Subject: Window cleaning robot

Hello,

We sell household cleaning machines online and want to add a corded robot that clings to a vertical window pane, drives over it and cleans it by itself. Our buyers have panes that they can't reach safely. We plan 100,000 a year, and it has to leave the factory for about 75 dollars.

It must work on framed and frameless panes down to 600 × 450 mm, at 0.15 m/s, and leave no more than 10 mm unwiped along a straight frame. Corners can be finished by hand. Keep it within 250 × 260 mm on the glass, 110 mm high and 2.3 kg, so that it fits our carton and one hand can place it.

Falling is our main worry. On clean glass it should resist a 120 N pull straight off. If the mains fail, it must hold on for half an hour. If it does come off, our safety pod on the pane catches it: allow for a 1 m fall on 1.5 m of line, with 400 N at most, which is what the pod takes. Releasing it from the glass should need one hand and no more than 15 N, and a 60 N tug mustn't break anything.

It runs from our 24 V, 3 A adapter, which takes a locking 5.5 × 2.1 mm plug, and should draw about 40 W while climbing.

Parcels get dropped, so it must survive 0.8 m in its packing. Most returns of such machines come from dirty or worn wiping parts. Buyers must be able to change these without tools, and our returns bench must be able to open the housing with one screwdriver, without stripping the underside. Cleaning liquid will get everywhere.

The maker moulds plastics and assembles by hand with electric screwdrivers. It can't set threaded inserts, and wants side slides in moulds only where nothing else works.

Regards

# The design

**Staying on the glass**

I start with the weight. At about 2 kg the robot pulls 20 N down the pane, and something must press it on hard enough for its drive to grip. A fan over a leaky skirt is the simple way. But a leak of 5 l/s at 5 kPa is 25 W of air power, or 50 W at half efficiency. That is more than the 40 W I have, and half an hour of it needs a 25 Wh battery. A sealed cup with a small diaphragm pump needs 10 W, so I take a bought pump of 11 l/min.

One cup would drop the robot at the first scratch or joint, so I use two concentric oval rings. The pump empties the inner chamber. The outer one hangs on it through a 1 mm hole, which passes about 4.6 l/min at 16 kPa (163 m/s × 0.79 mm² × 0.6). A burst outer seal therefore takes about half of the 8.7 l/min that the pump still moves at that vacuum (11 × (1 − 16/75)). A sensor reads the outer chamber and warns early.

The outer lip measures 105 × 130 mm. Taking its contact line 1.5 mm inside the edge, it encloses 0.0107 m², and a relief valve at 16 kPa limits the pull to 172 N. The chassis floor can't carry that alone: a PC-ABS strip 145 mm wide and 2.5 mm thick, even with two 9 mm ribs along it, would sag about 1.5 mm over the 114 mm between its cross ribs. A bent steel channel with 12 mm flanges lies on the floor and takes the pull to those ribs. I estimate that the rings still sink 0.7 mm against the tracks; the lips should follow 1.2 mm.

A 14.8 V, 650 mAh pack holds 9.6 Wh. The pump and the electronics draw about 13 W through the converter, so a new pack lasts some 45 minutes.

**Driving while held**

Two driven wheels would put all the grip on two narrow lines of wet rubber. Two tracks, each 20 mm wide on a 75 mm wheelbase, spread it, and they steer the robot about the rings' centre. The rollers at its front corners then sweep a 349 mm circle, which leaves 50 mm a side on a 450 mm pane.

Climbing asks about 35 N: 20 for weight, 4 for the lips, 3 for the squeegee, 7 for the pads and 1 for the edge feelers. At the sprocket's pitch radius of 14.3 mm that is 0.25 N m a track. A brushed 395 motor gives 0.015 N m at 8,000 rpm. Through 80:1 at an efficiency of 0.37 it delivers 0.44 N m at 100 rpm, or 0.15 m/s.

The reduction could be all spur gears with a brake. The cost aim decides for a worm instead: its lead angle of 4.3° should hold the robot without power and without a brake. With it the drive wastes 4.5 W a side while climbing (7.1 W in, 2.6 W out). The brass worm drives an acetal wheel, 32:1, whose pinion drives a sintered gear, 2.5:1. At the 0.7 N m peak the worm pushes along its axis with 29 N (0.28 N m over 9.6 mm), which a ball bearing on its end takes instead of the motor.

Motor, gears, sprocket and idler sit in one PA6-GF30 frame, so one moulding sets every centre distance. The same frame, turned half round, serves the other side. The track is EPDM moulded over a woven polyester band.

**Frames, bare edges and wiping**

A front pad loosens the dirt, a silicone squeegee pulls the film off, and a rear pad dries. The pads peel off hook tape; the squeegee snaps over barbs in a groove. Windows in the floor let the mould form those barbs without slides.

A U-shaped bumper finds frames. Two springs hold it out with 3.8 N, rising to 5.7 N at its 3 mm stop, and it works two microswitches. It slides on posts of the front pad plate, which that plate needs anyway for its screws. Its corner rollers run along frames. They stand 3.5 mm outside the front pad at the sides and 5 mm ahead of it.

On a bare edge, four sprung plungers drop and open light barriers. The front ones notice the edge about 50 mm before the outer ring reaches it, the rear ones only about 15 mm.

**Housing, handle and cord**

The pump lies flat, 40 mm high. On edge it is 65 mm, and with the handle above it the robot would be 120 mm high.

At 100,000 a year the housing is moulded: PC-ABS for the chassis, ABS for the shell, cover and handle. Screws form their own threads in cored holes, so there are no inserts. Only the handle stem, the cord sleeve and the plungers need slides.

Lifting the handle 4 mm tips a lever, which pushes a valve button down and lets air into the inner chamber. The valve's spring gives 7 N shut and 12 N open. The robot can't be lifted by its handle without venting.

The cord carries two supply cores and a braided nylon line, tied to a steel anchor inside the handle. For 400 N, a 2 kg robot falling 1 m must stretch that line about 110 mm, or 7 % of 1.5 m. Shared evenly, the anchor's pull then puts 100 N sideways on each of the stem's four screws, some 14 MPa of bearing pressure in the cover (100 N over 2.9 × 2.5 mm).

Inside, every lead ends in a keyed plug. Supply, battery, power switch and pump each have a plug size of their own, so hand assembly can't swap them.

**Putting it together and opening it**

The track modules, the rings on their carrier, the pump, the valve and the cover with its handle are built and checked apart. The plungers and then the rings go into the chassis from below; track modules, pump, valve, switches, battery and main board follow from above. Then come shell and cover, bumper, pad plates, pads and squeegee.

Six equal screws hold the cover from below. The middle two lie open. Holes of 7 mm through the pad plates and the bumper let the driver reach the other four once the pads are off, and the handle's wires lie in a loop so that the cover lifts.

**Against the brief**

- Size: met, 225 × 234 × 100 mm without the cord. Mass: met, 2.0 kg.
- Speed: met by calculation for driving forward, 0.15 m/s at the motor's rated point.
- Smallest pane: met for turning. On frameless ones, stopping within 50 mm ahead and 15 mm behind is to be tested.
- Unwiped strip: met when it runs along the frame. The pads come within 5 mm of it and the squeegee within 9 mm. Each degree of skew adds 1.1 mm at the squeegee, so the steering must keep within 0.9° or the blade grow. The rollers leave a patch of about 28 mm across each frame corner.
- 120 N pull: met by calculation against coming off, at 172 N with both rings sealed, unless the pull is on the handle, which vents them. Near 100 N the tracks lose their load, and the 15 N of drag that stay can't hold 20 N of weight, so it slides down the glass. That stays open: the rings need more vacuum, or the buyer has to allow the slide. On the inner ring alone it is about 98 N.
- Half an hour on battery: met by calculation for a new pack, fully charged; an aged one is to be tested. The controller still has to be made to check the charge before a start.
- 40 W and the 3 A adapter: estimates, 41 W while climbing and 2.8 A at most, to be tested. The plug is the locking one asked for.
- Cleaning liquid: to be tested. Hoods keep the tracks' spray off the electrics, but the housing isn't sealed, and the pump blows its damp air out inside. The circuit boards, with those of the motors' encoders, are therefore lacquered and the battery pack is sealed up to its leads, since a short could stop the pump or set the pack alight. That adds a little to the cost, and the plugs, which stay bare, have to be tested wet with the pump running. The pump's air has to be led out through the floor by a hose, which isn't in the model yet.
- Fall within 400 N: to be tested, because it rests on the line's stretch. So is the housing's hold on the anchor, once the stress in the stem's 2 mm end wall is worked out.
- Release: to be tested. The spring asks 12 N, which leaves 3 N for friction. The 60 N tug puts 30 N on each yoke screw; the whole handle is to be tested.
- Parcel drop: to be tested. At 50 g the 305 g pump pulls 150 N on its rubber mounts.
- Tool-free wiping parts and one screwdriver for the housing: met, but the force to pull the squeegee out is to be tested.
- Factory cost: not costed; parts, moulding and assembly must be priced before tooling. The worm without a brake, the brushed motors, the bought pump and the cut squeegee serve it.

Four weak spots remain. The tracks bear about 105 N (172 less 30 on the lips, 28 on the pads, 5 on the blade and nearly 5 on the plungers), so climbing needs a friction of 0.33 on wet glass. The worm must not creep under the pump's vibration. Its acetal wheel has to stand the heat of long climbs. And a bare edge behind shows only when those 15 mm are left, which is 0.1 s at full speed. The controller therefore holds all reversing to 0.05 m/s, which gives it 0.3 s to stop. The first three need trials on soapy glass; failing them asks for grippier tracks, a brake, or a bronze wheel with a steel worm.

design.py (build123d, millimetres) builds the pieces and their assembly, and ends with product, the parts list, where each made piece names the folder of its shop programs. Its other words: bodies: what moves as one, the first standing still; joins: how the copies of a body hold; joints: a tree, each at 0 in the pose drawn; lifts_off: kept on by its weight, or free to be pulled out; stops: copies that meet at the end of a range; couples: gears, screws, belts and cables; followers: pushed along until they touch; springs: their two ends; cables: drawn only; order: each copy with the way it comes from, and how far; show: about six seconds of the product at work; stands: false if it is held, hung or bolted down; mounted: what a wall, door or bench holds; window: a spring in windows of both bodies; limbs: a latch, tab or flap that bends as part of its piece; yearly: how many are made in a year; spec: the ratings, loads, sizes and flows of such a product; turn: leaves its place by turning; drives: what moves each axis. Part 1 of 3:

FILE: design.py
"""Corded window cleaning robot with two suction rings and two tracks, on its pane.

The robot's own frame: X forward, Y to its left, Z away from the glass, the origin on the glass under the handle.
A track module's frame: x along the track, y away from the glass, z inboard from the face of the track frame.
"""

import math

from build123d import *


# Mouldings and screws
WALL, THIN, RIB = 2.5, 2, 1.6
DRAFT, DEEP_DRAFT = 1, 0.6
PLAY, LEAD_IN, BORE_LAND = 0.3, 0.4, 7
SCREW, PILOT, CLEAR, BOSS, HEAD_ROOM = 2.9, 2.3, 3.2, 6.6, 6.4  # thread-forming screws 2.9
SMALL_SCREW, SMALL_PILOT, SMALL_CLEAR, SMALL_BOSS = 2.2, 1.75, 2.4, 5.4  # thread-forming screws 2.2

# Shell and rim
REAR, FRONT, HALF_WIDTH = -105.5, 112.5, 105.5
REAR_R, FRONT_R = 36, 13
RIM_Z, RIM_W, RIM_R = 61, 8, 4.5
LEDGE_W = 2.2  # carries the cover
NOTCH_X, NOTCH_Z = 59, 50.5  # the shell is open here for the bumper

# Cover
COVER_Z, CENTRE_Z = 59.5, 64.2
COVER_UNDER = COVER_Z - WALL
RIPPLES = [  # crests and troughs from the edge inward: half length, half width, corner radius, height
    (91, 93, 28, 58.7), (87.5, 89.5, 25, 60.8), (83, 86.5, 25, 59.9), (71, 83, 27, 60), (63, 77.5, 28, 62.8), (56, 72.5, 26, 61.3),
    (47.5, 68, 24, 64), (41, 63.5, 22, 62.6), (34, 59.5, 20, 65.2), (27, 55, 17, CENTRE_Z)]
RIPPLE_STEPS = 4
WINDOW, WINDOW_L, WINDOW_W, WINDOW_Z = (94, 0), 60, 13.5, 61
BEZEL_W, BEZEL_Z = 2, 60.6
LAMP, LAMP_D, LAMP_Z = (77, 0), 4, 60.5
BUTTON, BUTTON_D, BUTTON_Z = (73, -59), 17.6, 62.6
SOUNDER, SOUND_HOLE, SOUND_PITCH, SOUND_GRID = (-76, 50), 1.4, (2.8, 4.2), (3, 7)
SOUNDER_D, SOUNDER_H = 20, 4
COLLAR_Z = 56  # seats of button, light guide and sounder
WIRE_WAY, WIRE_WAY_L, WIRE_WAY_W = (10, 16), 18, 10
COVER_SCREWS = [(x, s * y) for x, y in ((-90, 39.5), (35, 38), (78, 91)) for s in (1, -1)]
TOWER_Z, TOWER_D, ACCESS_D = 48, 11.4, 7

# Handle
STEM_L, STEM_W, STEM_R, STEM_SLOPE, DECK_Z = 106, 50, 15, 5, 88
GRIP_L, GRIP_W, GRIP_BOW, GRIP_R, GRIP_WAIST_Z, GRIP_UNDERCUT = 107, 52.5, 2.8, 13, 94, 10
TOP_Z, CROWN_R, GRIP_RIM, CAP_PROUD = 100, 600, 2.7, 1
STEM_SCREWS = [(sx * 14, sy * 40) for sx in (1, -1) for sy in (1, -1)]
GRIP_POSTS, POST_D, LIFT = [(0, 31), (0, -31)], 7, 4
POST_GUIDE_TOP, HAT_ZS, POST_CORE = 94, (94.4, 96), (3.8, 10.2)  # the posts run in guides 20.5 long, which rise into the grip
YOKE_Z, YOKE_T, YOKE_W, YOKE_EAR, YOKE_TAB_X, LEVER_Z = 69.5, 1.5, 7, 6, -9, 77.5
YOKE_ROOT = YOKE_TAB_X + 1.5 * YOKE_T
ROCKER_Y, ROCKER_Z = 7, 76
ROCKER_RIM, ROCKER_CUT, ROCKER_DEPTH, ROCKER_TABS, ROCKER_TILT = (21, 15, 2), (19.4, 13.1), 12.5, (0, 7), 10
ROCKER_RIBS, ROCKER_RIB_D = (1.6, 3.4, 5.2, 7), 1
SLEEVE_Y, SLEEVE_D, SLEEVE_MOUTH, CORD_D = 59.5, 11, 8.5, 5.5
SLEEVE_BEAD, SLEEVE_BEAD_ZS = 12, (90.5, 92.5)
ELBOW_Z, SLEEVE_NECK, SLEEVE_COLLAR, SLEEVE_BORE, CORD_GRIP = 81.5, 7.6, 9.2, 4.6, 5.2
ANCHOR_Y, ANCHOR_W, ANCHOR_T, ANCHOR_TOP, EYE_Z, EYE_D = 49, 16, 2, 85.5, 68.2, 4

# Chassis
FLOOR_Z = 12
FLOOR_TOP = FLOOR_Z + WALL
CHASSIS_INSET, CHASSIS_FRONT, CHASSIS_FRONT_R = 2.3, 107.5, 22
LOW_BOSS_Z = 21
FLOOR_RIBS, FLOOR_RIB_Z = [(-73, 41, y - 1, y + 1) for y in (48.5, -48.5)], 23.5
REAR_RIBS, REAR_RIB_Z = [(-74.2, -72, 36, 73.5), (-74.2, -72, -73.5, -36), *[(-102.4, -73, y - 1.1, y + 1.1) for y in (48.5, -48.5)]], 39
BULKHEAD, BULKHEAD_Z, KEEL, KEEL_Z = (40, 42.2, -73.5, 73.5), 39, (-74.2, -72, -100, 100), 6.4

# Bumper and guide rollers
BUMPER_FRONT, BUMPER_HALF, BUMPER_R = 116, 110.2, 17.5
BUMPER_Z, BUMPER_TOP, BUMPER_END = 6.3, 50, (58, 64.5)
ROLLERS = [(109.5, 108), (109.5, -108)]
ROLLER_D, ROLLER_Z, ROLLER_ROUND = 18, 2, 6
COLUMN_Z, COLUMN_TOP, COLUMN_TOP_D, COLUMN_LEAN, LEAN_ANGLE = 21, 46, 6, 5.3, 57
ROLLER_PIN_D, ROLLER_PIN_L, ROLLER_HEAD, ROLLER_SEAT_Z = 4, 28, (6.4, 1.5), 4.5
BUMP, CORNER_BUMP, SWING_PLAY = 3, 3.9, 1  # the bumper's travel: straight, and at an outer post when it swings about the other
BUMPER_SPRINGS, SPRING_STOP = [(80, 62), (80, -62)], (2.4, 4.4)
BUMPER_RAILS = [(62, 106, y - 0.8, y + 0.8) for y in (-74, -34, 0, 34, 74)]
BUMP_SWITCHES, STRIKER, STRIKER_D = [(91, 45), (91, -45)], (11, 3.5), 4
SWITCH_SCREW, SWITCH_PILOT, SWITCH_BOSS, SWITCH_PEG = 1.7, 1.45, 4.2, 1.9
SWITCH_TERMINALS = (-5, 0, 5)  # common, make, break
SWITCH_CASE, SWITCH_HOLES, SWITCH_HINGE, SWITCH_REACH, SWITCH_SLOPE = (12.8, 6.5, 5.8), 6.5, (-5.4, 5.3), 12, 19.5

# Pads and squeegee
PAD_Z, PAD_T = 4, 4.5  # as it lies on the glass, and free
FRONT_PAD, REAR_PAD = (57, 113.5, 113.5), (REAR, -72, 112)  # from, to, half width
ROLLER_BAY_R = 15
PLATE_INSET, PLATE_POST_D = 1.5, 9.6
STOP_POSTS, GUIDE_POSTS = [(65, 92), (65, -92)], [(90, 22), (90, -22)]  # of the bumper
FRONT_POSTS, REAR_POSTS = STOP_POSTS + GUIDE_POSTS, [(-80, 58), (-80, -58)]
REAR_PLATE_RIBS = [(-88.8, -87.2, y0, y1) for y0, y1 in ((-78, -45), (-34, 34), (45, 78))] + [(-78.8, -77.2, y0, y1) for y0, y1 in ((-101, -62), (62, 101))]
HOOK_TAPE = (20, 14, 0.8)
FRONT_TAPES, REAR_TAPES = [[(x, s * y) for x, y in spots for s in (1, -1)] for spots in (((78, 103), (78, 45)), ((-89, 70), (-89, 20)))]
SQUEEGEE_X, SQUEEGEE_L, BLADE_T = 45, 216, 1.1
SQUEEGEE_ROOT, GROOVE_W, ROOT_Z, BARB_Z, BARB, BLADE_PROUD = 4.7, 4.2, 5.5, (7, 8.6), 0.8, 0.6
BARB_YS, BARB_L = [-93, -48, -26, 0, 26, 48, 93], 10

# Edge plungers and light barriers
PLUNGERS = [(92, 88), (92, -88), (-88, 88), (-88, -88)]  # ahead of the tracks and behind them, on their centre lines
FOOT_D, FOOT_H, FOOT_CONE, FOOT_TIP, FOOT_FLOOR, DROP = 10, 12, 3.5, (1.6, 0.6), 3.1, 3
ROD_D, ROD_H = 3.5, 36
GUIDE_D, GUIDE_Z, GUIDE_STEP_Z, GUIDE_TOP = 14.2, 4.5, 19.5, 27
CLIP_D, CLIP_GROOVE, CLIP_T = 6, 2.3, 0.6  # DIN 6799
POST_CORE_D, POST_CORE_Z = 3, 25
BARRIER_Z, BARRIER_H, BARRIER_EAR, BARRIER_SCREW, BARRIER_PEG = 32, 5, 1.6, 12, 17.5

# Suction rings
RING_X, RING_STRAIGHT = -16, 25
OUTER_R, INNER_R = 52.5, 38.5  # at the lip's edge
CARRIER_Z, CARRIER_R, FLANGE_T, SQUEEZE = 6, 47, 1.5, 0.25
RING_EDGE = [(0, -0.4), (-0.3, -0.8)]  # free, the lip stands 0.8 beyond the tracks; its edge stays on the glass from 0.6 further off to 1.2 nearer
RING_SECTION = [(-10.5, CARRIER_Z), (-5.6, CARRIER_Z), (-4.6, 3.3), (-3, 1.8), *RING_EDGE, (-3.7, 1.1), (-6.2, 2.6), (-7.1, 4.3), (-7.5, CARRIER_Z - FLANGE_T), (-10.5, CARRIER_Z - FLANGE_T)]
CLAMP_T, CLAMP_EDGES, CLAMP_SCREW_R = 1.2, (-16.5, -7.5), -13.2  # radii from the lip's edge
CLAMP_Z = CARRIER_Z - FLANGE_T + SQUEEZE
SINK_D, SUNK_HEAD_D = 3.8, 4.2  # countersunk, so that the heads stay well clear of the glass
OUTER_SCREW_ANGLES, INNER_SCREW_ANGLES = range(0, 360, 45), (0, 45, 135, 180, 225, 315)
CARRIER_SCREWS, CARRIER_GRID_Z = [(RING_X + sx * 13, sy * 24) for sx in (1, -1) for sy in (1, -1)], 3
CARRIER_RIB_Z, CARRIER_RIB_REACH = 11, 44.2
RELIEF, RELIEF_D, RELIEF_STEM, RELIEF_PORTS = (RING_X - 14, 0), 10, 2, (2.8, 1.6)  # ports: offset and bore
CASE_NOTCHES, CASE_NOTCH_Z = [(RING_X - s * 19, s * 57) for s in (1, -1)], 9.6
STIFFENER, STIFFENER_T, TOWER_BAY, STIFFENER_H = (-71.5, 38.5, -46.5, 46.5), 1.5, (10, 15.5), 12
STIFFENER_ROOT = STIFFENER[3] - 2 * STIFFENER_T
WELL, WELL_D, WELL_Z = (14.5, 12), 14, 11
WELL_PORT, RESTRICTOR = (4.5, 3), (-5, 1)  # offset and bore: to the outer chamber, and on to the inner one
SENSOR_Z, SENSOR_CHIP, SENSOR_PORT, SEAL_SLEEVE = 18, (7, 3), (3, 5.5), (2.7, 6)  # chip: wide, high; port: across, long; sleeve: bore, outside

# Pump and hoses
PUMP = (-90, 33, 16.5)
PUMP_CASE, PUMP_HEAD, PUMP_T, PUMP_MOTOR_D, PUMP_MOTOR_Y, PUMP_L = (29, 39), (40, 26), 40, 37.5, -19, 92
PUMP_TERMINALS = 28
PUMP_FEET, PUMP_FOOT_T = [(-5.3, -5.7), (-5.3, -41.7), (46.2, -41.7), (46.2, 1.1)], 2
PORT_Y, PORT_PITCH, PORT_L, PORT_D, PORT_BORE = -60.4, 12.5, 12, 6.5, 3.5
GROMMET_D, GROMMET_NECK, GROMMET_LIP, EYELET_D, EYELET_FLANGE = 8, 5, 1.5, 3.6, (6, 0.3)
HOSE_D, HOSE_BORE, LONG_HOSE, SHORT_HOSE = 9, 6, 33, 15.5
TEE_BODY, TEE_ARM, SPIGOT_Z = 8, 12.5, 16.5
SILENCER_D, SILENCER_L, SILENCER_BARB, HOSE_SEAT = 11, 10, 7, 8
TEE_Z, PORT_X = PUMP[2] + (PUMP_T - PORT_PITCH) / 2, PUMP[0] + PUMP_HEAD[0]
PUMP_POSTS = [(PUMP[0] + x, PUMP[1] + y) for x, y in PUMP_FEET]

# Vent valve
VALVE = (-12, PUMP[1] + PORT_Y)
BAR_Z, BAR_T, BAR_W, BAR_HUB, BAR_ARMS, BAR_ANGLE = 52.5, 3, 9, 19, (13.5, -17), -40
CORE_ENDS, CORE_D, CORE_SEAT_D, CORE_COLLAR, CORE_BORE = (43.5, 73), 5.8, 6, (7.5, 2), 2.8
SEAL_ZS, SEAL_GROOVE, SEAL_CORD, VENT_Z, VENT_D = (67.1, 71.4), (4.35, 1.4), 1, 69.25, 2  # O-rings 4 x 1, greased, squeezed by a sixth
VALVE_BUTTON_D, SKIRT_Z, LAND_ZS, LAND_D = 12, 61, (65.5, 72.7), 6
LEG_W, LEG_RS, LEG_TOP, HOOK_Z, HOOK, HOOK_L = 3, (5.3, 6.5), 64, BAR_Z - 0.1, 0.65, 2.2
LEVER_ARM, LEVER_W, LEVER_T, TRUNNION_L = 12, 10, 2.5, 15
PIVOT = (VALVE[0], VALVE[1] + LEVER_ARM, LEVER_Z + LEVER_T)
PIVOT_LUGS = [(PIVOT[0] + s * (LEVER_W / 2 + PLAY + THIN / 2), PIVOT[1]) for s in (1, -1)]

# Coil springs: wire, outside, active coils, free length, fitted length
PLUNGER_SPRING = (0.4, 6, 10, 25.5, GUIDE_STEP_Z - FOOT_FLOOR)
BUMPER_SPRING = (0.45, 5, 12, 22, 16)
VALVE_SPRING = (0.7, 8.2, 4, 15.5, LAND_ZS[0] - BAR_Z - BAR_T)

# Track modules
FRAME_Y, SPLIT_Z, CASE_FLOOR_Z, CASE_WALL = 74.5, 14.5, 19.7, 1.8
TRACK_R, TRACK_W, TRACK_Z, WHEELBASE = 17, 20, -3.5, 75
BELT_PITCH, PULLEY_TEETH, BELT_TOOTH, BELT_LAND = 5, 18, (2.65, 1.8, 1.2), 0.4  # T5 tooth: root, tip, height
BAND_W = 16  # the cord that keeps the track from stretching
TREADS, TREAD_GAP = 30, (2.6, 1.3)
PITCH_R = BELT_PITCH * PULLEY_TEETH / (2 * math.pi)
PLATE_R, HUB_D, RIM_BORE = 15, 9.4, 21.4
SEAT_ZS = [TRACK_Z - TRACK_W / 2 + s * 3.75 for s in (1, -1)]  # the pulleys bear under the middle of the track
SIDE_Z, SIDE_BOSS_Z, BUSH_LIP = -24, -20.5, 1
TAKE_UP = 0.2  # the idler stands so much further out, and stretches the track to about 25 N
SPROCKET, IDLER = (-WHEELBASE / 2, TRACK_R), (WHEELBASE / 2 + TAKE_UP, TRACK_R)
SHOE, SIDE_SCREWS, SIDE_SEAT_Z = (40, 24.6), [(-9, TRACK_R), (9, TRACK_R)], -19
LUG_X, LUG_Y, LUG_T, LUG_W, LUG_ZS = 62.5, 22, 3, 8, (-7.5, 7)
SADDLE_T, SADDLE_Z = 2.2, 19  # the frame and a rib of the chassis are notched into each other at both ends
HOOD_R = TRACK_R + 1.5
SPUR_MODULE, PINION_TEETH, GEAR_TEETH, SPUR_SHIFT, SPUR_ANGLE, BACKLASH = 0.8, 12, 30, 0.3, 20, 0.08
WORM_MODULE, WHEEL_TEETH, WORM_PITCH_D, WORM_L, WORM_START, PRESSURE_ANGLE = 0.6, 32, 8, 12, 6, 20
WORM_LEAD, LEAD_ANGLE = math.pi * WORM_MODULE, math.degrees(math.atan(WORM_MODULE / WORM_PITCH_D))
WORM_TIP_R, WORM_ROOT_R = WORM_PITCH_D / 2 + WORM_MODULE, WORM_PITCH_D / 2 - 1.25 * WORM_MODULE
WORM_ROOT_W, WORM_HUB, SET_SCREW, MOTOR_FLAT = 0.4, (6.3, 3.6), (2, 3), 0.9
WORM_BEARING, WORM_COLLAR, WORM_CLIP, WORM_STUB = (4, 9, 4), (5.4, 3), (3.2, 7), 8.5  # ball bearing 684; clip DIN 6799: groove, outside
PINION_ZS, GEAR_ZS, WHEEL_ZS, GEAR_HUB_ZS = (4.5, 12), (4.6, 11.1), (12, 17), (3.3, 16.5)
SPUR_CENTRES = SPUR_MODULE * (PINION_TEETH + GEAR_TEETH) / 2
CLUSTER = (SPROCKET[0] + SPUR_CENTRES * math.cos(math.radians(SPUR_ANGLE)), SPROCKET[1] + SPUR_CENTRES * math.sin(math.radians(SPUR_ANGLE)))
MOTOR_REACH = 12.8  # from the motor's face to the mesh
MOTOR = (CLUSTER[0] + MOTOR_REACH, CLUSTER[1] + (WORM_MODULE * WHEEL_TEETH + WORM_PITCH_D) / 2, SPLIT_Z)
MOTOR_D, MOTOR_L, MOTOR_BOSS, MOTOR_SHAFT, MOTOR_VENT = 27.7, 47, (10, 2), 2.3, (13, 5, 8)  # size 395; vent: from the face, long, wide
MOTOR_NOTCH = (21, 4, 3, 1)  # the can's locating notch: from the face, long, wide, deep
BEARING_X = MOTOR[0] - WORM_START - WORM_L - WORM_COLLAR[1]  # its inner face
BEARING_LAND, BEARING_WALL, BEARING_SHOULDER_D = 1, 2.2, 7.8
ENCODER_GAP, ENCODER_PLUG, ENCODER_PLUG_YS = 1.5, (9, 7), (6.5, 11)
CASE_ROOMS, WORM_ROOM = ((SPROCKET, 26.4), (CLUSTER, 21.8)), (BEARING_X - WORM_BEARING[2] + BEARING_LAND + 0.15, MOTOR[0] - THIN, CLUSTER[1], MOTOR[1] + 5.4)
STRAP_L, CRADLE_XS = 25, (MOTOR[0] + 4, MOTOR[0] + MOTOR_NOTCH[0])
CASE_SCREWS = [(-40, 34.6), (CRADLE_XS[1], MOTOR[1] + 18.4), (CRADLE_XS[1], MOTOR[1] - 18.4)]
SHAFT_D, SHAFT_FLAT, JOURNAL_D, SHAFT_ZS = 5, 1.5, 3, (-25.3, -20.7, 16.5)
FLAT_ZS = (-2.2, 3.2)  # the round journal lies between them
GEAR_FIT, SPROCKET_FIT = 0.08, -0.08  # bore less shaft: the sintered gear slides onto its flats, the acetal sprocket is pressed on
MAIN_BUSH, END_BUSH = (5, 9, 5), (3, 6, 4)
CLUSTER_PIN, IDLER_PIN, IDLER_PIN_Z = (3, 20), (5, 28), -24.6  # ISO 2338
BAYS = [(-56, 56, 73.7, 100.8), (-54, -7, 52, 74), (32, 43, 69, 74)]  # openings in the floor, about the ring's centre

# Electrics
BOARD_T, MAIN_BOARD, MAIN_SIZE, MAIN_HOLES = 1.6, (73, 22, 26), (58, 84), (50, 74)
KEY_BOARD_Z, KEY_BOARD = 48, (62, 102, -68, 33)
KEY_SCREWS, KEY_SOCKET = [(89, -59), (70, -40), (78, 26)], (66, 14)
KEY_BOARD_TOP = KEY_BOARD_Z + BOARD_T
TACT_W, TACT_BODY, TACT_H, TACT_D, TACT_TRAVEL = 6, 3.5, 5, 3.5, 0.25
BUTTON_TRAVEL = PLAY + TACT_TRAVEL
SOCKET_PITCH, SOCKET_W, SOCKET_H = 2, 4.5, 8  # JST PH header with its plug
POWER_SOCKETS, POWER_SOCKET = ("supply", "battery", "rocker"), (2.5, 5.75, 9.8)  # JST XH, likewise
SOCKETS = {  # on the main board: ways, x, y, turn; supply, battery, rocker and pump each have a size of plug to themselves
    "right motor": (6, -24.5, -24, 90), "pump": (4, -24.5, -11, 90), "rocker": (4, -24.5, 1.25, 90),
    "supply": (2, -24.5, 12.25, 90), "left motor": (6, -24.5, 24, 90),
    "rear right edge": (3, -15, -37.5, 0), "battery": (3, -5, -37.5, 0), "right bumper": (2, 4, -37.5, 0), "front right edge": (3, 14, -37.5, 0),
    "rear left edge": (3, -15, 37.5, 0), "sounder": (2, -6, 37.5, 0), "left bumper": (2, 4, 37.5, 0), "front left edge": (3, 14, 37.5, 0),
    "keys": (5, 24.5, 22, 90), "vacuum": (3, 24.5, 10.5, 90)}
BATTERY, BATTERY_SIZE, FOAM_T = (68, -52), (30, 55, 22), 1
CORE_WIRE_D, THIN_WIRE_D, SENSOR_CABLE_D, TETHER_D = 1.5, 1.1, 2, 2
CORD_END_Z, BEND = 87, 3.05

# The pane
PANE, PANE_T = (-125, 295, -242, 98), 6  # a piece of the glass that reaches under both tracks
HANG = -PANE[2]  # height of the robot's middle above the floor
DC_PLUG, DC_PLUG_D, DC_PLUG_L = (-135, 95), 12, 30

UP = (Align.CENTER, Align.CENTER, Align.MIN)
CUT = Mode.SUBTRACT


def tan(degrees):
    return math.tan(math.radians(degrees))


def polar(centre, radius, degrees):
    return centre[0] + radius * math.cos(math.radians(degrees)), centre[1] + radius * math.sin(math.radians(degrees))


BAR_POSTS = [polar(VALVE, arm, BAR_ANGLE) for arm in BAR_ARMS]
BARRIERS = [(x, y, BARRIER_Z, math.copysign(90, y)) for x, y in PLUNGERS]
SENSORS = BARRIERS + [(*WELL, SENSOR_Z, 90)]
SENSOR_POSTS = [(polar((x, y), -BARRIER_SCREW, turn), polar((x, y), -BARRIER_PEG, turn), z) for x, y, z, turn in SENSORS]
SWITCH_PEGS, SWITCH_SCREWS = [[(x, y + s * SWITCH_HOLES / 2) for x, y in BUMP_SWITCHES] for s in (1, -1)]
STRIKERS = [(x + STRIKER[0], y + math.copysign(STRIKER[1], y)) for x, y in BUMP_SWITCHES]
TRACK_SCREWS = [(RING_X + sx * LUG_X, sy * (FRAME_Y - z)) for sy in (1, -1) for sx in (1, -1) for z in LUG_ZS]
SADDLES = [(RING_X + sx * LUG_X, sy * (FRAME_Y + THIN / 2)) for sy in (1, -1) for sx in (1, -1)]
MAIN_SCREWS = [(MAIN_BOARD[0] + sx * MAIN_HOLES[0] / 2, MAIN_BOARD[1] + sy * MAIN_HOLES[1] / 2) for sx in (1, -1) for sy in (1, -1)]


# Features that the mouldings share


def peg(spots, d, z0, z1, mode=Mode.ADD, draft=DRAFT):
    """Round bosses or cored holes, d across at z0 and narrowing toward z1."""
    high = abs(z1 - z0)
    with Locations(*[Location((x, y, z0), (0 if z1 > z0 else 180, 0, 0)) for x, y in spots]):
        if draft:
            Cone(d / 2, d / 2 - high * tan(draft), high, align=UP, mode=mode)
        else:
            Cylinder(d / 2, high, align=UP, mode=mode)


def bore(spots, d, z0, z1, lead_in=LEAD_IN):
    """Parallel holes from z0 to z1, with a lead-in at z0."""
    peg(spots, d, z0, z1, CUT, 0)
    if lead_in:
        peg(spots, d + 2 * lead_in, z0, z0 + math.copysign(lead_in, z1 - z0), CUT, 45)


def cored_hole(spots, d, z0, z1):
    """Holes with draft, d across at their mouth at z0, and with a lead-in."""
    peg(spots, d, z0, z1, CUT, DEEP_DRAFT)
    peg(spots, d + 2 * LEAD_IN, z0, z0 + math.copysign(LEAD_IN + 0.1, z1 - z0), CUT, 45)


def relieve(d, z0, z1):
    """Beyond its land, a long bore widens for the core pin."""
    peg([(0, 0)], d, z0, z1, CUT, -DEEP_DRAFT)


def stand(outline, z0, z1, mode=Mode.ADD, draft=DRAFT):
    """Walls, ribs or pockets: the outline at z0, narrowing toward z1."""
    prism = extrude(outline, abs(z1 - z0), dir=(0, 0, 1), taper=draft, mode=Mode.PRIVATE)
    add((prism if z1 > z0 else prism.mirror(Plane.XY)).moved(Pos(0, 0, z0)), mode=mode)


def boxes(*limits, radius=0):
    """Rectangles, each from x0 to x1 and y0 to y1."""
    with BuildSketch(mode=Mode.PRIVATE) as sketch:
        for x0, x1, y0, y1 in limits:
            with Locations(((x0 + x1) / 2, (y0 + y1) / 2)):
                RectangleRounded(x1 - x0, y1 - y0, radius) if radius else Rectangle(x1 - x0, y1 - y0)
    return sketch.sketch


def pads(spots, long, wide, radius=0):
    """Rectangles of one size, centred on the spots."""
    return boxes(*[(x - long / 2, x + long / 2, y - wide / 2, y + wide / 2) for x, y in spots], radius=radius)


def slots(spots, centres, d, turn=0):
    with BuildSketch(mode=Mode.PRIVATE) as sketch:
        with Locations(*spots):
            SlotCenterToCenter(centres, d, rotation=turn)
    return sketch.sketch


def plan(inset=0, front=FRONT, half=HALF_WIDTH, front_r=FRONT_R):
    """The robot's outline on the glass: round behind, nearly square in front."""
    with BuildSketch(mode=Mode.PRIVATE) as sketch:
        add(boxes((REAR + inset, front - inset, inset - half, half - inset)))
        fillet(sketch.vertices().group_by(Axis.X)[0], REAR_R - inset)
        fillet(sketch.vertices().group_by(Axis.X)[-1], front_r - inset)
    return sketch.sketch


def section(points, plane=Plane.XZ):
    with BuildSketch(plane, mode=Mode.PRIVATE) as sketch:
        with BuildLine():
            Polyline(*points, close=True)
        make_face()
    return sketch.sketch


def turned(points, mode=Mode.ADD):
    """A round body from its half section (radius, z)."""
    revolve(section(points), Axis.Z, mode=mode)


# Housing


def make_shell():
    flare = (RIM_Z - FLOOR_TOP) * tan(DRAFT)
    under = COVER_UNDER - WALL
    with BuildPart() as channel:  # cores the rim out
        stand(plan((under - FLOOR_TOP) * tan(DRAFT) + WALL - flare), under, RIM_Z - WALL)
        stand(plan(RIM_W - WALL), RIM_Z - WALL, under, CUT)
    with BuildPart() as shell:
        stand(plan(-flare), FLOOR_TOP, RIM_Z)
        fillet(shell.edges().group_by(Axis.Z)[-1], RIM_R)
        stand(plan(RIM_W - 0.1), RIM_Z, COVER_UNDER, CUT)
        fillet(shell.faces().sort_by(Axis.Z)[-1].inner_wires()[0].edges(), 1.2)
        stand(plan(WALL - flare), FLOOR_TOP, under, CUT)
        add(channel.part, mode=CUT)
        stand(plan(RIM_W + LEDGE_W), under, COVER_UNDER, CUT, 0)
        stand(pads([(NOTCH_X + FRONT / 2, 0)], FRONT, 3 * HALF_WIDTH), FLOOR_TOP, NOTCH_Z, CUT, 1.5)
    return shell.part


def ripples():
    """The cover's waves as one body; each runs from crest to trough as a cosine."""
    rows = []
    for outer, inner in zip(RIPPLES, RIPPLES[1:]):
        for t in (k / RIPPLE_STEPS for k in range(RIPPLE_STEPS)):
            blend = (t, t, t, (1 - math.cos(math.pi * t)) / 2)
            rows.append([a + (b - a) * f for a, b, f in zip(outer, inner, blend)])
    with BuildPart(mode=Mode.PRIVATE) as waves:
        loft([pads([(0, 0)], 2 * x, 2 * y, r).moved(Pos(0, 0, z)) for x, y, r, z in rows + RIPPLES[-1:]])
    return waves.part


def stem_outline(inset=0):
    return pads([(0, 0)], STEM_W - 2 * inset, STEM_L - 2 * inset, STEM_R - inset)


def make_cover():
    waves, edge = ripples(), plan(RIM_W + 0.2)
    with BuildPart() as fittings:  # all that hangs under the cover
        peg(COVER_SCREWS, BOSS + 0.2, CENTRE_Z, TOWER_Z)
        peg(KEY_SCREWS, SMALL_BOSS, CENTRE_Z, KEY_BOARD_TOP)
        peg([BUTTON], BUTTON_D + 4, CENTRE_Z, COLLAR_Z)
        peg([LAMP], LAMP_D + 3.6, CENTRE_Z, COLLAR_Z)
        peg([SOUNDER], SOUNDER_D + 3.4, CENTRE_Z, COLLAR_Z - THIN)
        peg([SOUNDER], SOUNDER_D + PLAY, COLLAR_Z - THIN, COLLAR_Z, CUT)
        peg([SOUNDER], SOUNDER_D - 1.2, COLLAR_Z, CENTRE_Z, CUT)
        cored_hole(COVER_SCREWS, PILOT, TOWER_Z, CENTRE_Z)
        cored_hole(KEY_SCREWS, SMALL_PILOT, KEY_BOARD_TOP, CENTRE_Z)
    with BuildPart() as below:
        stand(edge, 0, COVER_Z - WALL / 2, draft=0)
        add(waves.moved(Pos(0, 0, -WALL / 2)))
    with BuildPart() as cover:
        stand(edge, COVER_UNDER, COVER_Z, draft=0)
        add(waves)
        add(waves.moved(Pos(0, 0, -WALL)), mode=CUT)
        add(fittings.part & below.part)
        stand(slots([WINDOW], WINDOW_L - WINDOW_W, WINDOW_W + 2 * BEZEL_W, 90), COVER_Z - 1, BEZEL_Z, draft=20)
        stand(stem_outline(THIN + PLAY), CENTRE_Z, CENTRE_Z + RIB)  # pilot for the stem
        stand(stem_outline(THIN + PLAY + RIB), CENTRE_Z + RIB, CENTRE_Z, CUT)
        stand(pads(PIVOT_LUGS, THIN, 6), CENTRE_Z, PIVOT[2] - LEVER_T / 2 - 0.15, draft=DEEP_DRAFT)  # keep the lever in its lugs
        stand(slots([WINDOW], WINDOW_L - WINDOW_W, WINDOW_W + PLAY, 90), COLLAR_Z, CENTRE_Z, CUT, 0)
        peg([BUTTON], BUTTON_D + 2 * PLAY, COLLAR_Z, CENTRE_Z, CUT, DEEP_DRAFT)
        peg([LAMP], LAMP_D + PLAY, COLLAR_Z, CENTRE_Z, CUT, DEEP_DRAFT)
        with Locations((*SOUNDER, COVER_UNDER)):
            with GridLocations(*SOUND_PITCH, *SOUND_GRID):
                Cylinder(SOUND_HOLE / 2, CENTRE_Z - COVER_UNDER, align=UP, mode=CUT)
        bore(STEM_SCREWS, CLEAR, CENTRE_Z - WALL, CENTRE_Z, 0)
        bore([VALVE], VALVE_BUTTON_D + 3, CENTRE_Z - WALL, CENTRE_Z, 0)
        stand(slots([WIRE_WAY], WIRE_WAY_L, WIRE_WAY_W, 90), CENTRE_Z - WALL, CENTRE_Z, CUT, 0)
    return cover.part


def make_window():
    def oblong(width):
        return slots([(0, 0)], WINDOW_L - WINDOW_W, width, 90)

    with BuildPart() as window:
        stand(oblong(WINDOW_W), COVER_UNDER, WINDOW_Z)
        fillet(window.edges().group_by(Axis.Z)[-1], 0.8)
        stand(oblong(WINDOW_W + 2), KEY_BOARD_TOP, COVER_UNDER)  # hood over the infrared receiver
        stand(oblong(WINDOW_W - 2.4), KEY_BOARD_TOP, WINDOW_Z - RIB, CUT)
    return window.part


def make_light_guide():
    with BuildPart() as guide:
        peg([(0, 0)], LAMP_D, COLLAR_Z, LAMP_Z)
        fillet(guide.edges().group_by(Axis.Z)[-1], 1)
        peg([(0, 0)], LAMP_D + 3.6, KEY_BOARD_TOP, COLLAR_Z)  # hood over the lamp
        peg([(0, 0)], LAMP_D + 0.6, KEY_BOARD_TOP, COLLAR_Z - RIB, CUT)
    return guide.part


def make_start_button():
    r, under = BUTTON_D / 2, COLLAR_Z - 1.2
    with BuildPart() as button:
        with BuildSketch(Plane.XZ):
            with BuildLine():
                Polyline((0, BUTTON_Z), (0, BUTTON_Z - RIB), (r - 1.6, BUTTON_Z - 2.3), (r - 1.4, under), (r + 1.7, under), (r + 1.7, COLLAR_Z), (r, COLLAR_Z), (r - 0.1, BUTTON_Z - 1.2))
                ThreePointArc((r - 0.1, BUTTON_Z - 1.2), (r - 0.9, BUTTON_Z - 0.4), (r - 1.8, BUTTON_Z - 0.8))  # bezel
                TangentArc((0, BUTTON_Z), (r - 1.8, BUTTON_Z - 0.8), tangent=(1, 0))
            make_face()
        revolve(axis=Axis.Z)
        peg([(0, 0)], 2.6, BUTTON_Z - 1, KEY_BOARD_TOP + TACT_H + PLAY)  # works the switch
    return button.part


def bays():
    """The floor's openings for both track modules."""
    limits = [(x0 * s + RING_X, x1 * s + RING_X, y0 * s, y1 * s) for x0, x1, y0, y1 in BAYS for s in (1, -1)]
    return boxes(*[(*sorted(box[:2]), *sorted(box[2:])) for box in limits])


def barb_windows():
    """Openings over the squeegee's barbs, for the steel that forms them."""
    return pads([(SQUEEGEE_X, y) for y in BARB_YS], GROOVE_W + 0.5, BARB_L + 1)


def saddles():
    """At each end of a track module: a rib through both bosses, one along the bay to the side wall, and ties between them."""
    outer, inner = [FRAME_Y - z for z in LUG_ZS]
    ribs = []
    for x, (x0, x1, _, _) in ((RING_X + LUG_X, BULKHEAD), (RING_X - LUG_X, REAR_RIBS[0])):
        ribs += [(x - SADDLE_T / 2, x + SADDLE_T / 2, inner, outer), (x0, x1, FRAME_Y + THIN + LEAD_IN, HALF_WIDTH - CHASSIS_INSET - 1)]
        ribs += [(*sorted((x, (x0 + x1) / 2)), y - THIN / 2, y + THIN / 2) for y in (inner - 1, FRAME_Y - THIN, outer)]
    return boxes(*ribs, *[(x0, x1, -y1, -y0) for x0, x1, y0, y1 in ribs])


def make_chassis():
    """Carries everything."""
    def wall(inset):
        return plan(CHASSIS_INSET + inset, CHASSIS_FRONT + CHASSIS_INSET, front_r=CHASSIS_FRONT_R + CHASSIS_INSET)

    top = COVER_UNDER - WALL
    with BuildSketch() as floor:
        add(plan(-(RIM_Z - FLOOR_TOP) * tan(DRAFT)))
        add(pads([(NOTCH_X + FRONT, 0)], 2 * FRONT, 3 * HALF_WIDTH), mode=CUT)
        add(wall(0))
    with BuildPart() as chassis:
        stand(wall(0), FLOOR_TOP, top, draft=DEEP_DRAFT)
        stand(wall(1.7), top, FLOOR_TOP, CUT, DEEP_DRAFT)
        stand(floor.sketch, FLOOR_Z, FLOOR_TOP, draft=0)
        stand(boxes(*FLOOR_RIBS), FLOOR_TOP, FLOOR_RIB_Z)
        stand(boxes(*REAR_RIBS), FLOOR_TOP, REAR_RIB_Z)
        stand(boxes(BULKHEAD), FLOOR_TOP, BULKHEAD_Z, draft=DEEP_DRAFT)
        stand(boxes(KEEL), FLOOR_Z, KEEL_Z)
        stand(bays(), FLOOR_Z, FLOOR_TOP, CUT, 0)
        # battery pocket
        stand(pads([BATTERY], BATTERY_SIZE[0] + 4.4, BATTERY_SIZE[1] + 4.4, 2.2), FLOOR_TOP, LOW_BOSS_Z)
        stand(pads([BATTERY], BATTERY_SIZE[0] + 1.4, BATTERY_SIZE[1] + 1.4, 0.7), LOW_BOSS_Z, FLOOR_TOP, CUT)
        # hollow towers for the cover's screws and for the valve
        peg(COVER_SCREWS, TOWER_D, FLOOR_TOP, TOWER_Z)
        peg(COVER_SCREWS, TOWER_D - 3.6, FLOOR_Z, TOWER_Z - THIN, CUT)
        bore(COVER_SCREWS, CLEAR, TOWER_Z, TOWER_Z - THIN)
        peg(BAR_POSTS, BOSS + 1.6, FLOOR_TOP, BAR_Z)
        peg(BAR_POSTS, BOSS - 1.6, FLOOR_Z, BAR_Z - 9, CUT)
        cored_hole(BAR_POSTS, PILOT, BAR_Z, BAR_Z - 9)
        # stepped guides of the edge plungers
        peg(PLUNGERS, GUIDE_D, FLOOR_TOP, GUIDE_STEP_Z + THIN)
        peg(PLUNGERS, GUIDE_D, FLOOR_Z, GUIDE_Z)
        peg(PLUNGERS, ROD_D + 4, GUIDE_STEP_Z + THIN, GUIDE_TOP)
        peg(PLUNGERS, FOOT_D + 2 * PLAY, GUIDE_Z, GUIDE_STEP_Z, CUT, DEEP_DRAFT)
        bore(PLUNGERS, ROD_D + PLAY, GUIDE_STEP_Z, GUIDE_TOP)
        for screw, pin, z in SENSOR_POSTS:
            peg([screw], SMALL_BOSS + 0.2, FLOOR_TOP, z)
            stand(pads([pin], THIN + 0.2, 7), FLOOR_TOP, z, draft=DEEP_DRAFT)
            peg([pin], RIB, z, z + BARRIER_EAR, draft=0)
            cored_hole([screw], SMALL_PILOT, z, FLOOR_Z + 1.2)
        peg([screw for screw, _, _ in SENSOR_POSTS[:4]], POST_CORE_D, FLOOR_Z, POST_CORE_Z, CUT)
        # seats of the track modules, the pad plates, the board and the pump
        peg(TRACK_SCREWS, BOSS + 0.4, FLOOR_TOP, LUG_Y)
        stand(saddles(), FLOOR_TOP, LUG_Y - 0.5)
        stand(pads(SADDLES, 2 * SADDLE_T, THIN + 0.15), SADDLE_Z, LUG_Y, CUT, -4)
        cored_hole(TRACK_SCREWS, PILOT, LUG_Y, FLOOR_TOP)
        peg(FRONT_POSTS + REAR_POSTS, BOSS, FLOOR_TOP, LOW_BOSS_Z)
        cored_hole(FRONT_POSTS + REAR_POSTS, PILOT, FLOOR_Z, LOW_BOSS_Z)
        peg(MAIN_SCREWS, SMALL_BOSS, FLOOR_TOP, MAIN_BOARD[2])
        cored_hole(MAIN_SCREWS, SMALL_PILOT, MAIN_BOARD[2], FLOOR_TOP)
        peg(PUMP_POSTS, GROMMET_D, FLOOR_TOP, PUMP[2] - GROMMET_LIP)
        peg(PUMP_POSTS[:3], BOSS, FLOOR_Z, FLOOR_Z - 3)
        cored_hole(PUMP_POSTS[:3], PILOT, PUMP[2] - GROMMET_LIP, FLOOR_Z - 3)
        peg(PUMP_POSTS[3:], EYELET_D, PUMP[2] - GROMMET_LIP, LOW_BOSS_Z)
        # ways through the floor for the ring carrier
        bore(CARRIER_SCREWS, CLEAR, FLOOR_Z, FLOOR_TOP, 0)
        bore([WELL], WELL_D, FLOOR_Z, FLOOR_TOP)
        bore([VALVE], HOSE_D + 2, FLOOR_TOP, FLOOR_Z)
        # the bumper's switches and springs
        peg(SWITCH_PEGS, SWITCH_PEG, FLOOR_TOP, FLOOR_TOP + 3)
        peg(SWITCH_SCREWS, SWITCH_BOSS, FLOOR_Z, FLOOR_Z - THIN)
        cored_hole(SWITCH_SCREWS, SWITCH_PILOT, FLOOR_TOP, FLOOR_Z - THIN)
        stand(slots([(x - BUMP / 2, y) for x, y in STRIKERS], BUMP, STRIKER_D + 1), FLOOR_Z, FLOOR_TOP, CUT, 0)
        stand(pads([(x - SPRING_STOP[0] / 2, y) for x, y in BUMPER_SPRINGS], *SPRING_STOP), FLOOR_Z, BUMPER_Z, draft=DEEP_DRAFT)
        # the squeegee's groove with its barbs
        stand(pads([(SQUEEGEE_X + s * (GROOVE_W + RIB) / 2, 0) for s in (1, -1)], RIB, 2 * HALF_WIDTH), FLOOR_Z, ROOT_Z)
        stand(pads([(SQUEEGEE_X + s * GROOVE_W / 2, y) for y in BARB_YS for s in (1, -1)], 2 * BARB, BARB_L), *BARB_Z, draft=0)
        stand(barb_windows(), FLOOR_TOP, BARB_Z[1], CUT)
    return chassis.part


# Handle


def stem_face(half, z):
    """Where the stem's sloping outside lies at height z."""
    return half - (z - CENTRE_Z) * tan(STEM_SLOPE)


def make_handle_stem():
    under = DECK_Z - THIN
    with BuildPart() as stem:
        stand(stem_outline(), CENTRE_Z, DECK_Z, draft=STEM_SLOPE)
        fillet(stem.edges().group_by(Axis.Z)[-1], 1)
        stand(stem_outline(THIN), CENTRE_Z, under, CUT, STEM_SLOPE)
        peg(STEM_SCREWS, BOSS, under, CENTRE_Z, draft=DEEP_DRAFT)
        cored_hole(STEM_SCREWS, PILOT, CENTRE_Z, under)
        peg(GRIP_POSTS, POST_D + 4, under, YOKE_Z + LIFT, draft=DEEP_DRAFT)  # guides of the grip, greased
        peg(GRIP_POSTS, POST_D + 4, under, POST_GUIDE_TOP)
        cored_hole(GRIP_POSTS, POST_D + PLAY, POST_GUIDE_TOP, YOKE_Z + LIFT)
        stand(pads(PIVOT_LUGS, THIN, 7), under, PIVOT[2] - LEVER_T / 2)  # bearings of the valve lever
        with BuildSketch(Plane.YZ.offset(PIVOT[0])):
            with Locations((PIVOT[1], PIVOT[2] - 1 - PLAY / 2)):
                SlotCenterToCenter(2, LEVER_T + PLAY, rotation=90)
        extrude(amount=TRUNNION_L / 2, both=True, mode=CUT)
        with Locations((stem_face(STEM_W / 2, ROCKER_Z), ROCKER_Y, ROCKER_Z)):
            Box(4 * THIN, *ROCKER_CUT, mode=CUT)
        with Locations(Location((0, stem_face(STEM_L / 2, ELBOW_Z), ELBOW_Z), (90, 0, 0))):
            Cylinder(SLEEVE_NECK / 2, 4 * THIN, mode=CUT)
    return stem.part


def barrel(inset=0):
    """The grip's outline, with bowed sides."""
    x, y = GRIP_W / 2 - inset, GRIP_L / 2 - inset
    with BuildSketch(mode=Mode.PRIVATE) as sketch:
        with BuildLine():
            ThreePointArc((x - GRIP_BOW, -y), (x, 0), (x - GRIP_BOW, y))
            Line((x - GRIP_BOW, y), (GRIP_BOW - x, y))
            ThreePointArc((GRIP_BOW - x, y), (-x, 0), (GRIP_BOW - x, -y))
            Line((GRIP_BOW - x, -y), (x - GRIP_BOW, -y))
        make_face()
        fillet(sketch.vertices(), GRIP_R - inset)
    return sketch.sketch


def crown(top):
    """Trims the piece to the handle's shallow dome."""
    with Locations(Location((0, 0, top - CROWN_R), (0, 90, 0))):
        with Locations(Rot(0, 0, 90)):
            Sphere(CROWN_R, mode=Mode.INTERSECT)


def make_handle_grip():
    with BuildPart() as grip:
        stand(barrel(), GRIP_WAIST_Z, TOP_Z, draft=3)
        crown(TOP_Z - CAP_PROUD)
        fillet(grip.faces().sort_by(Axis.Z)[-1].edges(), 1.8)
        stand(barrel(), GRIP_WAIST_Z, DECK_Z, draft=GRIP_UNDERCUT)
        stand(barrel(GRIP_RIM), TOP_Z, DECK_Z + THIN, CUT, DEEP_DRAFT)
        peg(GRIP_POSTS, POST_D + 8, DECK_Z + THIN, HAT_ZS[1])  # the posts hang in hats, which take the top of their guides
        peg(GRIP_POSTS, POST_D + 4.8, DECK_Z, HAT_ZS[0], CUT)
        peg(GRIP_POSTS, POST_D, HAT_ZS[0], YOKE_Z, draft=DEEP_DRAFT)
        peg(GRIP_POSTS, POST_CORE[0], HAT_ZS[1], YOKE_Z + POST_CORE[1], CUT, DEEP_DRAFT)
        cored_hole(GRIP_POSTS, PILOT, YOKE_Z, YOKE_Z + POST_CORE[1] - 1.2)
    return grip.part


def make_handle_cap():
    with BuildPart() as room:
        stand(barrel(GRIP_RIM + 0.2 + RIB), DECK_Z + THIN, TOP_Z + 1, draft=DEEP_DRAFT)
        crown(TOP_Z - THIN)
    with BuildPart() as cap:
        stand(barrel(GRIP_RIM + 0.2), DECK_Z + THIN, TOP_Z + 1, draft=DEEP_DRAFT)
        crown(TOP_Z)
        fillet(cap.faces().sort_by(Axis.Z)[-1].edges(), 1.2)
        add(room.part, mode=CUT)
    return cap.part


def yoke_outline(reach):
    """The yoke seen flat, with its ear out to x = reach."""
    span, tail = GRIP_POSTS[0][1], PIVOT[1] + LEVER_ARM
    with BuildSketch(mode=Mode.PRIVATE) as outline:
        add(boxes((-YOKE_W / 2, YOKE_W / 2, -span, span), (reach, 0, tail - YOKE_EAR / 2, tail + YOKE_EAR / 2)))
        with Locations(*GRIP_POSTS):
            Circle(5)
        with Locations(*GRIP_POSTS):
            Circle(CLEAR / 2, mode=CUT)
    return outline.sketch


def flange(t, high, plane):
    """The section of a sheet's edge that bends up at a radius of one thickness; the bend starts at the plane's origin."""
    with BuildSketch(plane, mode=Mode.PRIVATE) as sketch:
        with BuildLine():
            RadiusArc((0, 0), (2 * t, 2 * t), -2 * t)
            Polyline((2 * t, 2 * t), (2 * t, high), (t, high), (t, 2 * t))
            RadiusArc((t, 2 * t), (0, t), t)
            Line((0, t), (0, 0))
        make_face()
    return sketch.sketch


def make_handle_yoke():
    """Stops the grip; its upturned ear lifts the tail of the valve lever."""
    with BuildPart() as yoke:
        extrude(yoke_outline(YOKE_ROOT), YOKE_T)
        extrude(flange(YOKE_T, LEVER_Z - YOKE_Z + YOKE_T, Plane((YOKE_ROOT, PIVOT[1] + LEVER_ARM, 0), x_dir=(-1, 0, 0), z_dir=(0, 1, 0))), YOKE_EAR / 2, both=True)
    return yoke.part


def make_cord_sleeve():
    """Grips the cord's jacket and guards it where it bends; its collar holds the anchor in place."""
    outside = SLEEVE_Y - stem_face(STEM_L / 2, ELBOW_Z)
    neck, collar, inside = SLEEVE_NECK / 2, SLEEVE_COLLAR / 2, SLEEVE_Y - ANCHOR_Y + ANCHOR_T + 0.1
    with BuildPart() as leg:
        turned([(0, 0), (collar, 0), (collar, outside - 0.2), (neck, outside - 0.2), (neck, inside), (collar, inside), (collar, inside + 0.8), (neck - 0.4, inside + 2.6), (0, inside + 2.6)])
    with BuildPart() as sleeve:
        peg([(0, 0)], SLEEVE_D, -SLEEVE_D / 2, TOP_Z - ELBOW_Z, draft=0)
        fillet(sleeve.edges().group_by(Axis.Z)[0], SLEEVE_D / 2 - 0.5)
        fillet(sleeve.edges().group_by(Axis.Z)[-1], 0.5)
        peg([(0, 0)], SLEEVE_BEAD, *[z - ELBOW_Z for z in SLEEVE_BEAD_ZS], draft=0)
        add(leg.part, rotation=(90, 0, 0))
        peg([(0, 0)], SLEEVE_MOUTH, TOP_Z - ELBOW_Z, TOP_Z - ELBOW_Z - 6, CUT, 12)
        peg([(0, 0)], CORD_GRIP, TOP_Z - ELBOW_Z, -SLEEVE_BORE / 2 - 0.3, CUT, 0)
        Cylinder(SLEEVE_BORE / 2, 2 * inside, rotation=(90, 0, 0), align=UP, mode=CUT)
    return sleeve.part


def make_cord_anchor():
    """A fork behind the stem's wall, with an eye for the cord's nylon line: the cord is also the robot's tether."""
    neck = ELBOW_Z - CENTRE_Z
    with BuildPart() as anchor:
        with BuildSketch() as outline:
            add(boxes((-ANCHOR_W / 2, ANCHOR_W / 2, 0, ANCHOR_TOP - CENTRE_Z)))
            add(slots([(0, neck + SLEEVE_NECK / 2)], SLEEVE_NECK, SLEEVE_NECK, 90), mode=CUT)
            fillet(outline.vertices().filter_by(lambda v: abs(v.Y - neck) > 1 and abs(v.X) > 1), 1.5)
            with Locations((0, EYE_Z - CENTRE_Z)):
                Circle(EYE_D / 2, mode=CUT)
        extrude(amount=ANCHOR_T)
    return anchor.part

# Bumper, pads and edge plungers


def column_body(wall=0):
    """A roller's column, which leans toward -x into the bumper's corner; with a wall, the room inside it."""
    high = COLUMN_TOP - COLUMN_Z
    share = 1 - 2 * wall / high
    with BuildPart(mode=Mode.PRIVATE) as body:
        for t in (0, share):
            with BuildSketch(Plane((-COLUMN_LEAN * t, 0, COLUMN_Z + high * t))):
                Circle((ROLLER_D + (COLUMN_TOP_D - ROLLER_D) * t) / 2 - wall)
        loft()
    return body.part


def make_bumper():
    """Slides on the two middle posts, which stand abreast, so that a push on one roller swings it about the far outer post."""
    def outline(inset):
        return plan(inset, BUMPER_FRONT, BUMPER_HALF, BUMPER_R)

    web, rail = BUMPER_Z + THIN, FLOOR_Z - PLAY
    columns = [Location((x, y, 0), (0, 0, math.copysign(LEAN_ANGLE, y))) for x, y in ROLLERS]
    _, spring_d, _, _, spring_l = BUMPER_SPRING
    window_l = spring_l + SPRING_STOP[0] + PLAY
    with BuildPart() as pockets:  # they leave the pin's boss and three ribs
        add(column_body(1.8))
        peg([(0, 0)], ROLLER_PIN_D + 3, COLUMN_Z, COLUMN_TOP, CUT, -DEEP_DRAFT)
        stand(boxes((-RIB / 2, RIB / 2, -ROLLER_D, ROLLER_D), (0, ROLLER_D, -RIB / 2, RIB / 2)), COLUMN_Z, COLUMN_TOP, CUT, -DEEP_DRAFT)
        stand(boxes((0, ROLLER_D, -ROLLER_D, ROLLER_D)), COLUMN_Z + 5, COLUMN_TOP, CUT, 0)
    with BuildPart() as bumper:
        stand(outline(0), BUMPER_Z, BUMPER_TOP, draft=DEEP_DRAFT)
        fillet(bumper.edges().group_by(Axis.Z)[-1], 1)
        stand(outline(WALL), BUMPER_TOP, web, CUT, DEEP_DRAFT)
        extrude(section([(BUMPER_END[0], BUMPER_Z), (BUMPER_END[1], BUMPER_TOP), (2 * REAR, BUMPER_TOP), (2 * REAR, BUMPER_Z)]), 2 * BUMPER_HALF, both=True, mode=CUT)
        peg(ROLLERS, ROLLER_D + 2, BUMPER_Z, COLUMN_Z, CUT)
        with Locations(*columns):
            add(column_body())
            add(pockets.part, mode=CUT)
        # the pins' seats, and the web that slides under the chassis
        bore(ROLLERS, ROLLER_PIN_D - 0.04, COLUMN_Z, ROLLER_SEAT_Z + ROLLER_PIN_L)
        stand(boxes(*BUMPER_RAILS), web, rail)
        stand(pads([(x + spring_l + THIN - (window_l + THIN) / 2, y) for x, y in BUMPER_SPRINGS], window_l + THIN, spring_d + 0.6 + 2 * RIB), web, rail)
        stand(pads([(x + spring_l - (window_l + BUMP) / 2, y) for x, y in BUMPER_SPRINGS], window_l + BUMP, spring_d + 0.6), BUMPER_Z, rail, CUT, -DEEP_DRAFT)
        peg(STRIKERS, STRIKER_D + 0.2, web, FLOOR_TOP + SWITCH_CASE[2], draft=DEEP_DRAFT)
        stand(slots([(x + BUMP / 2, y) for x, y in GUIDE_POSTS], BUMP - PLAY - 0.1, PLATE_POST_D + PLAY + 0.1), BUMPER_Z, web, CUT, 0)
        stand(pads([(x + CORNER_BUMP / 2, y) for x, y in STOP_POSTS], PLATE_POST_D + CORNER_BUMP, PLATE_POST_D + 2 * SWING_PLAY, 3), BUMPER_Z, web, CUT, 0)
        stand(slots([(x + CORNER_BUMP / 2, y) for x, y in PLUNGERS[:2]], CORNER_BUMP, GUIDE_D + 1), BUMPER_Z, web, CUT, 0)
        bore(COVER_SCREWS[4:], ACCESS_D, BUMPER_Z, web, 0)
    return bumper.part


def make_guide_roller():
    top = COLUMN_Z - PLAY
    with BuildPart() as roller:
        peg([(0, 0)], ROLLER_D, top, ROLLER_Z, draft=DEEP_DRAFT)
        fillet(roller.edges().group_by(Axis.Z)[0], ROLLER_ROUND)
        peg([(0, 0)], ROLLER_D - 2 * THIN, top, ROLLER_SEAT_Z + RIB, CUT)  # cored out
        peg([(0, 0)], ROLLER_PIN_D + 4.6, ROLLER_SEAT_Z + RIB, top)
        bore([(0, 0)], ROLLER_PIN_D + 0.2, top, ROLLER_Z)
        relieve(ROLLER_PIN_D + 0.2, ROLLER_SEAT_Z + BORE_LAND, top)
        bore([(0, 0)], ROLLER_HEAD[0] + 0.6, ROLLER_Z, ROLLER_SEAT_Z, 0)
    return roller.part


def roller_pin_section():
    r, (head_d, head_h) = ROLLER_PIN_D / 2, ROLLER_HEAD
    return [(0, -head_h), (head_d / 2 - 0.3, -head_h), (head_d / 2, 0.3 - head_h), (head_d / 2, 0), (r, 0), (r, ROLLER_PIN_L - 0.6), (r - 0.3, ROLLER_PIN_L), (0, ROLLER_PIN_L)]


def make_roller_pin():
    with BuildPart() as pin:
        turned(roller_pin_section())
    return pin.part


def pad_outline(pad, inset=0):
    x0, x1, half = pad
    with BuildSketch(mode=Mode.PRIVATE) as sketch:
        add(plan(inset, FRONT_PAD[1], half))
        add(boxes((x0 + inset, x1 - inset, -2 * half, 2 * half)), mode=Mode.INTERSECT)
        with Locations(*ROLLERS):
            Circle(ROLLER_BAY_R + inset, mode=CUT)
        with Locations(*PLUNGERS):
            Circle(GUIDE_D / 2 + 0.2, mode=CUT)
    return sketch.sketch


def pad(limits):
    with BuildPart() as cloth:
        extrude(pad_outline(limits), PAD_T)
    return cloth.part


def make_front_pad():
    return pad(FRONT_PAD)


def make_rear_pad():
    return pad(REAR_PAD)


def pad_plate(limits, posts, tapes, ribs=()):
    with BuildPart() as plate:
        stand(pad_outline(limits, PLATE_INSET), PAD_Z, PAD_Z + THIN, draft=0)
        peg(posts, PLATE_POST_D, PAD_Z + THIN, FLOOR_Z)
        if ribs:
            stand(boxes(*ribs), PAD_Z + THIN, FLOOR_Z)
        peg(posts, HEAD_ROOM, PAD_Z, FLOOR_Z - THIN, CUT)
        bore(posts, CLEAR, FLOOR_Z - THIN, FLOOR_Z, 0)
        stand(pads(tapes, HOOK_TAPE[0] + 0.4, HOOK_TAPE[1] + 0.4), PAD_Z, PAD_Z + HOOK_TAPE[2], CUT)  # the hook tape lies flush
        bore(COVER_SCREWS, ACCESS_D, PAD_Z, PAD_Z + THIN, 0)  # the cover comes off with only the pads pulled away
    return plate.part


def make_front_pad_plate():
    return pad_plate(FRONT_PAD, FRONT_POSTS, FRONT_TAPES)


def make_rear_pad_plate():
    return pad_plate(REAR_PAD, REAR_POSTS, REAR_TAPES, REAR_PLATE_RIBS)


def squeegee_section():
    """The thin blade lies over and trails, at about 5 N on the glass."""
    root, waist, top = SQUEEGEE_ROOT / 2, GROOVE_W / 2 - BARB + 0.1, FLOOR_Z - 0.1
    half = [(0.3, -BLADE_PROUD), (BLADE_T / 2, ROOT_Z - 0.7), (BLADE_T / 2 + 0.4, ROOT_Z - 0.2), (root, ROOT_Z), (root, BARB_Z[0] - 0.1), (waist, BARB_Z[0] - 0.1),
            (waist, BARB_Z[1] + 0.1), (root, BARB_Z[1] + 0.1), (root, top - 1.5), (waist, top)]
    return half + [(-x, z) for x, z in reversed(half)]


def make_squeegee():
    with BuildPart() as squeegee:
        extrude(section(squeegee_section()), SQUEEGEE_L / 2, both=True)
    return squeegee.part


def make_edge_plunger():
    """A foot whose 40 degree cone rides back over the pane's edge, and a rod whose tip shuts the light barrier."""
    r, groove_z = FOOT_D / 2, GUIDE_TOP + DROP
    with BuildPart() as plunger:
        with BuildSketch(Plane.XZ):
            with BuildLine():
                TangentArc((0, 0), FOOT_TIP, tangent=(1, 0))
                Polyline(FOOT_TIP, (r, FOOT_CONE), (r - 0.1, FOOT_H), (r - 1.2, FOOT_H), (r - 1.4, FOOT_CONE + 0.3), (r - 1.8, FOOT_FLOOR), (ROD_D / 2 + 0.15, FOOT_FLOOR),
                         (ROD_D / 2 - 0.15, ROD_H - LEAD_IN), (ROD_D / 2 - 0.5, ROD_H), (0, ROD_H), (0, 0))
            make_face()
        revolve(axis=Axis.Z)
        turned([(CLIP_GROOVE / 2, groove_z), (ROD_D, groove_z), (ROD_D, groove_z + CLIP_T + 0.05), (CLIP_GROOVE / 2, groove_z + CLIP_T + 0.05)], CUT)
    return plunger.part


def coil(wire, outside, _coils, _free, fitted):
    with BuildPart() as spring:
        turned([(outside / 2 - wire, 0), (outside / 2, 0), (outside / 2, fitted), (outside / 2 - wire, fitted)])
    return spring.part


def make_plunger_spring():
    return coil(*PLUNGER_SPRING)


def make_bumper_spring():
    return coil(*BUMPER_SPRING)


def make_valve_spring():
    return coil(*VALVE_SPRING)


# Suction rings and vent valve


def oval(radius):
    return slots([(RING_X, 0)], RING_STRAIGHT, 2 * radius, 90)


def clamp_screws(lip_r, angles):
    ends = [0 if angle % 180 == 0 else math.copysign(RING_STRAIGHT / 2, 180 - angle) for angle in angles]
    return [polar((RING_X, y), lip_r + CLAMP_SCREW_R, angle) for y, angle in zip(ends, angles)]


OUTER_SCREWS, INNER_SCREWS = clamp_screws(OUTER_R, OUTER_SCREW_ANGLES), clamp_screws(INNER_R, INNER_SCREW_ANGLES)
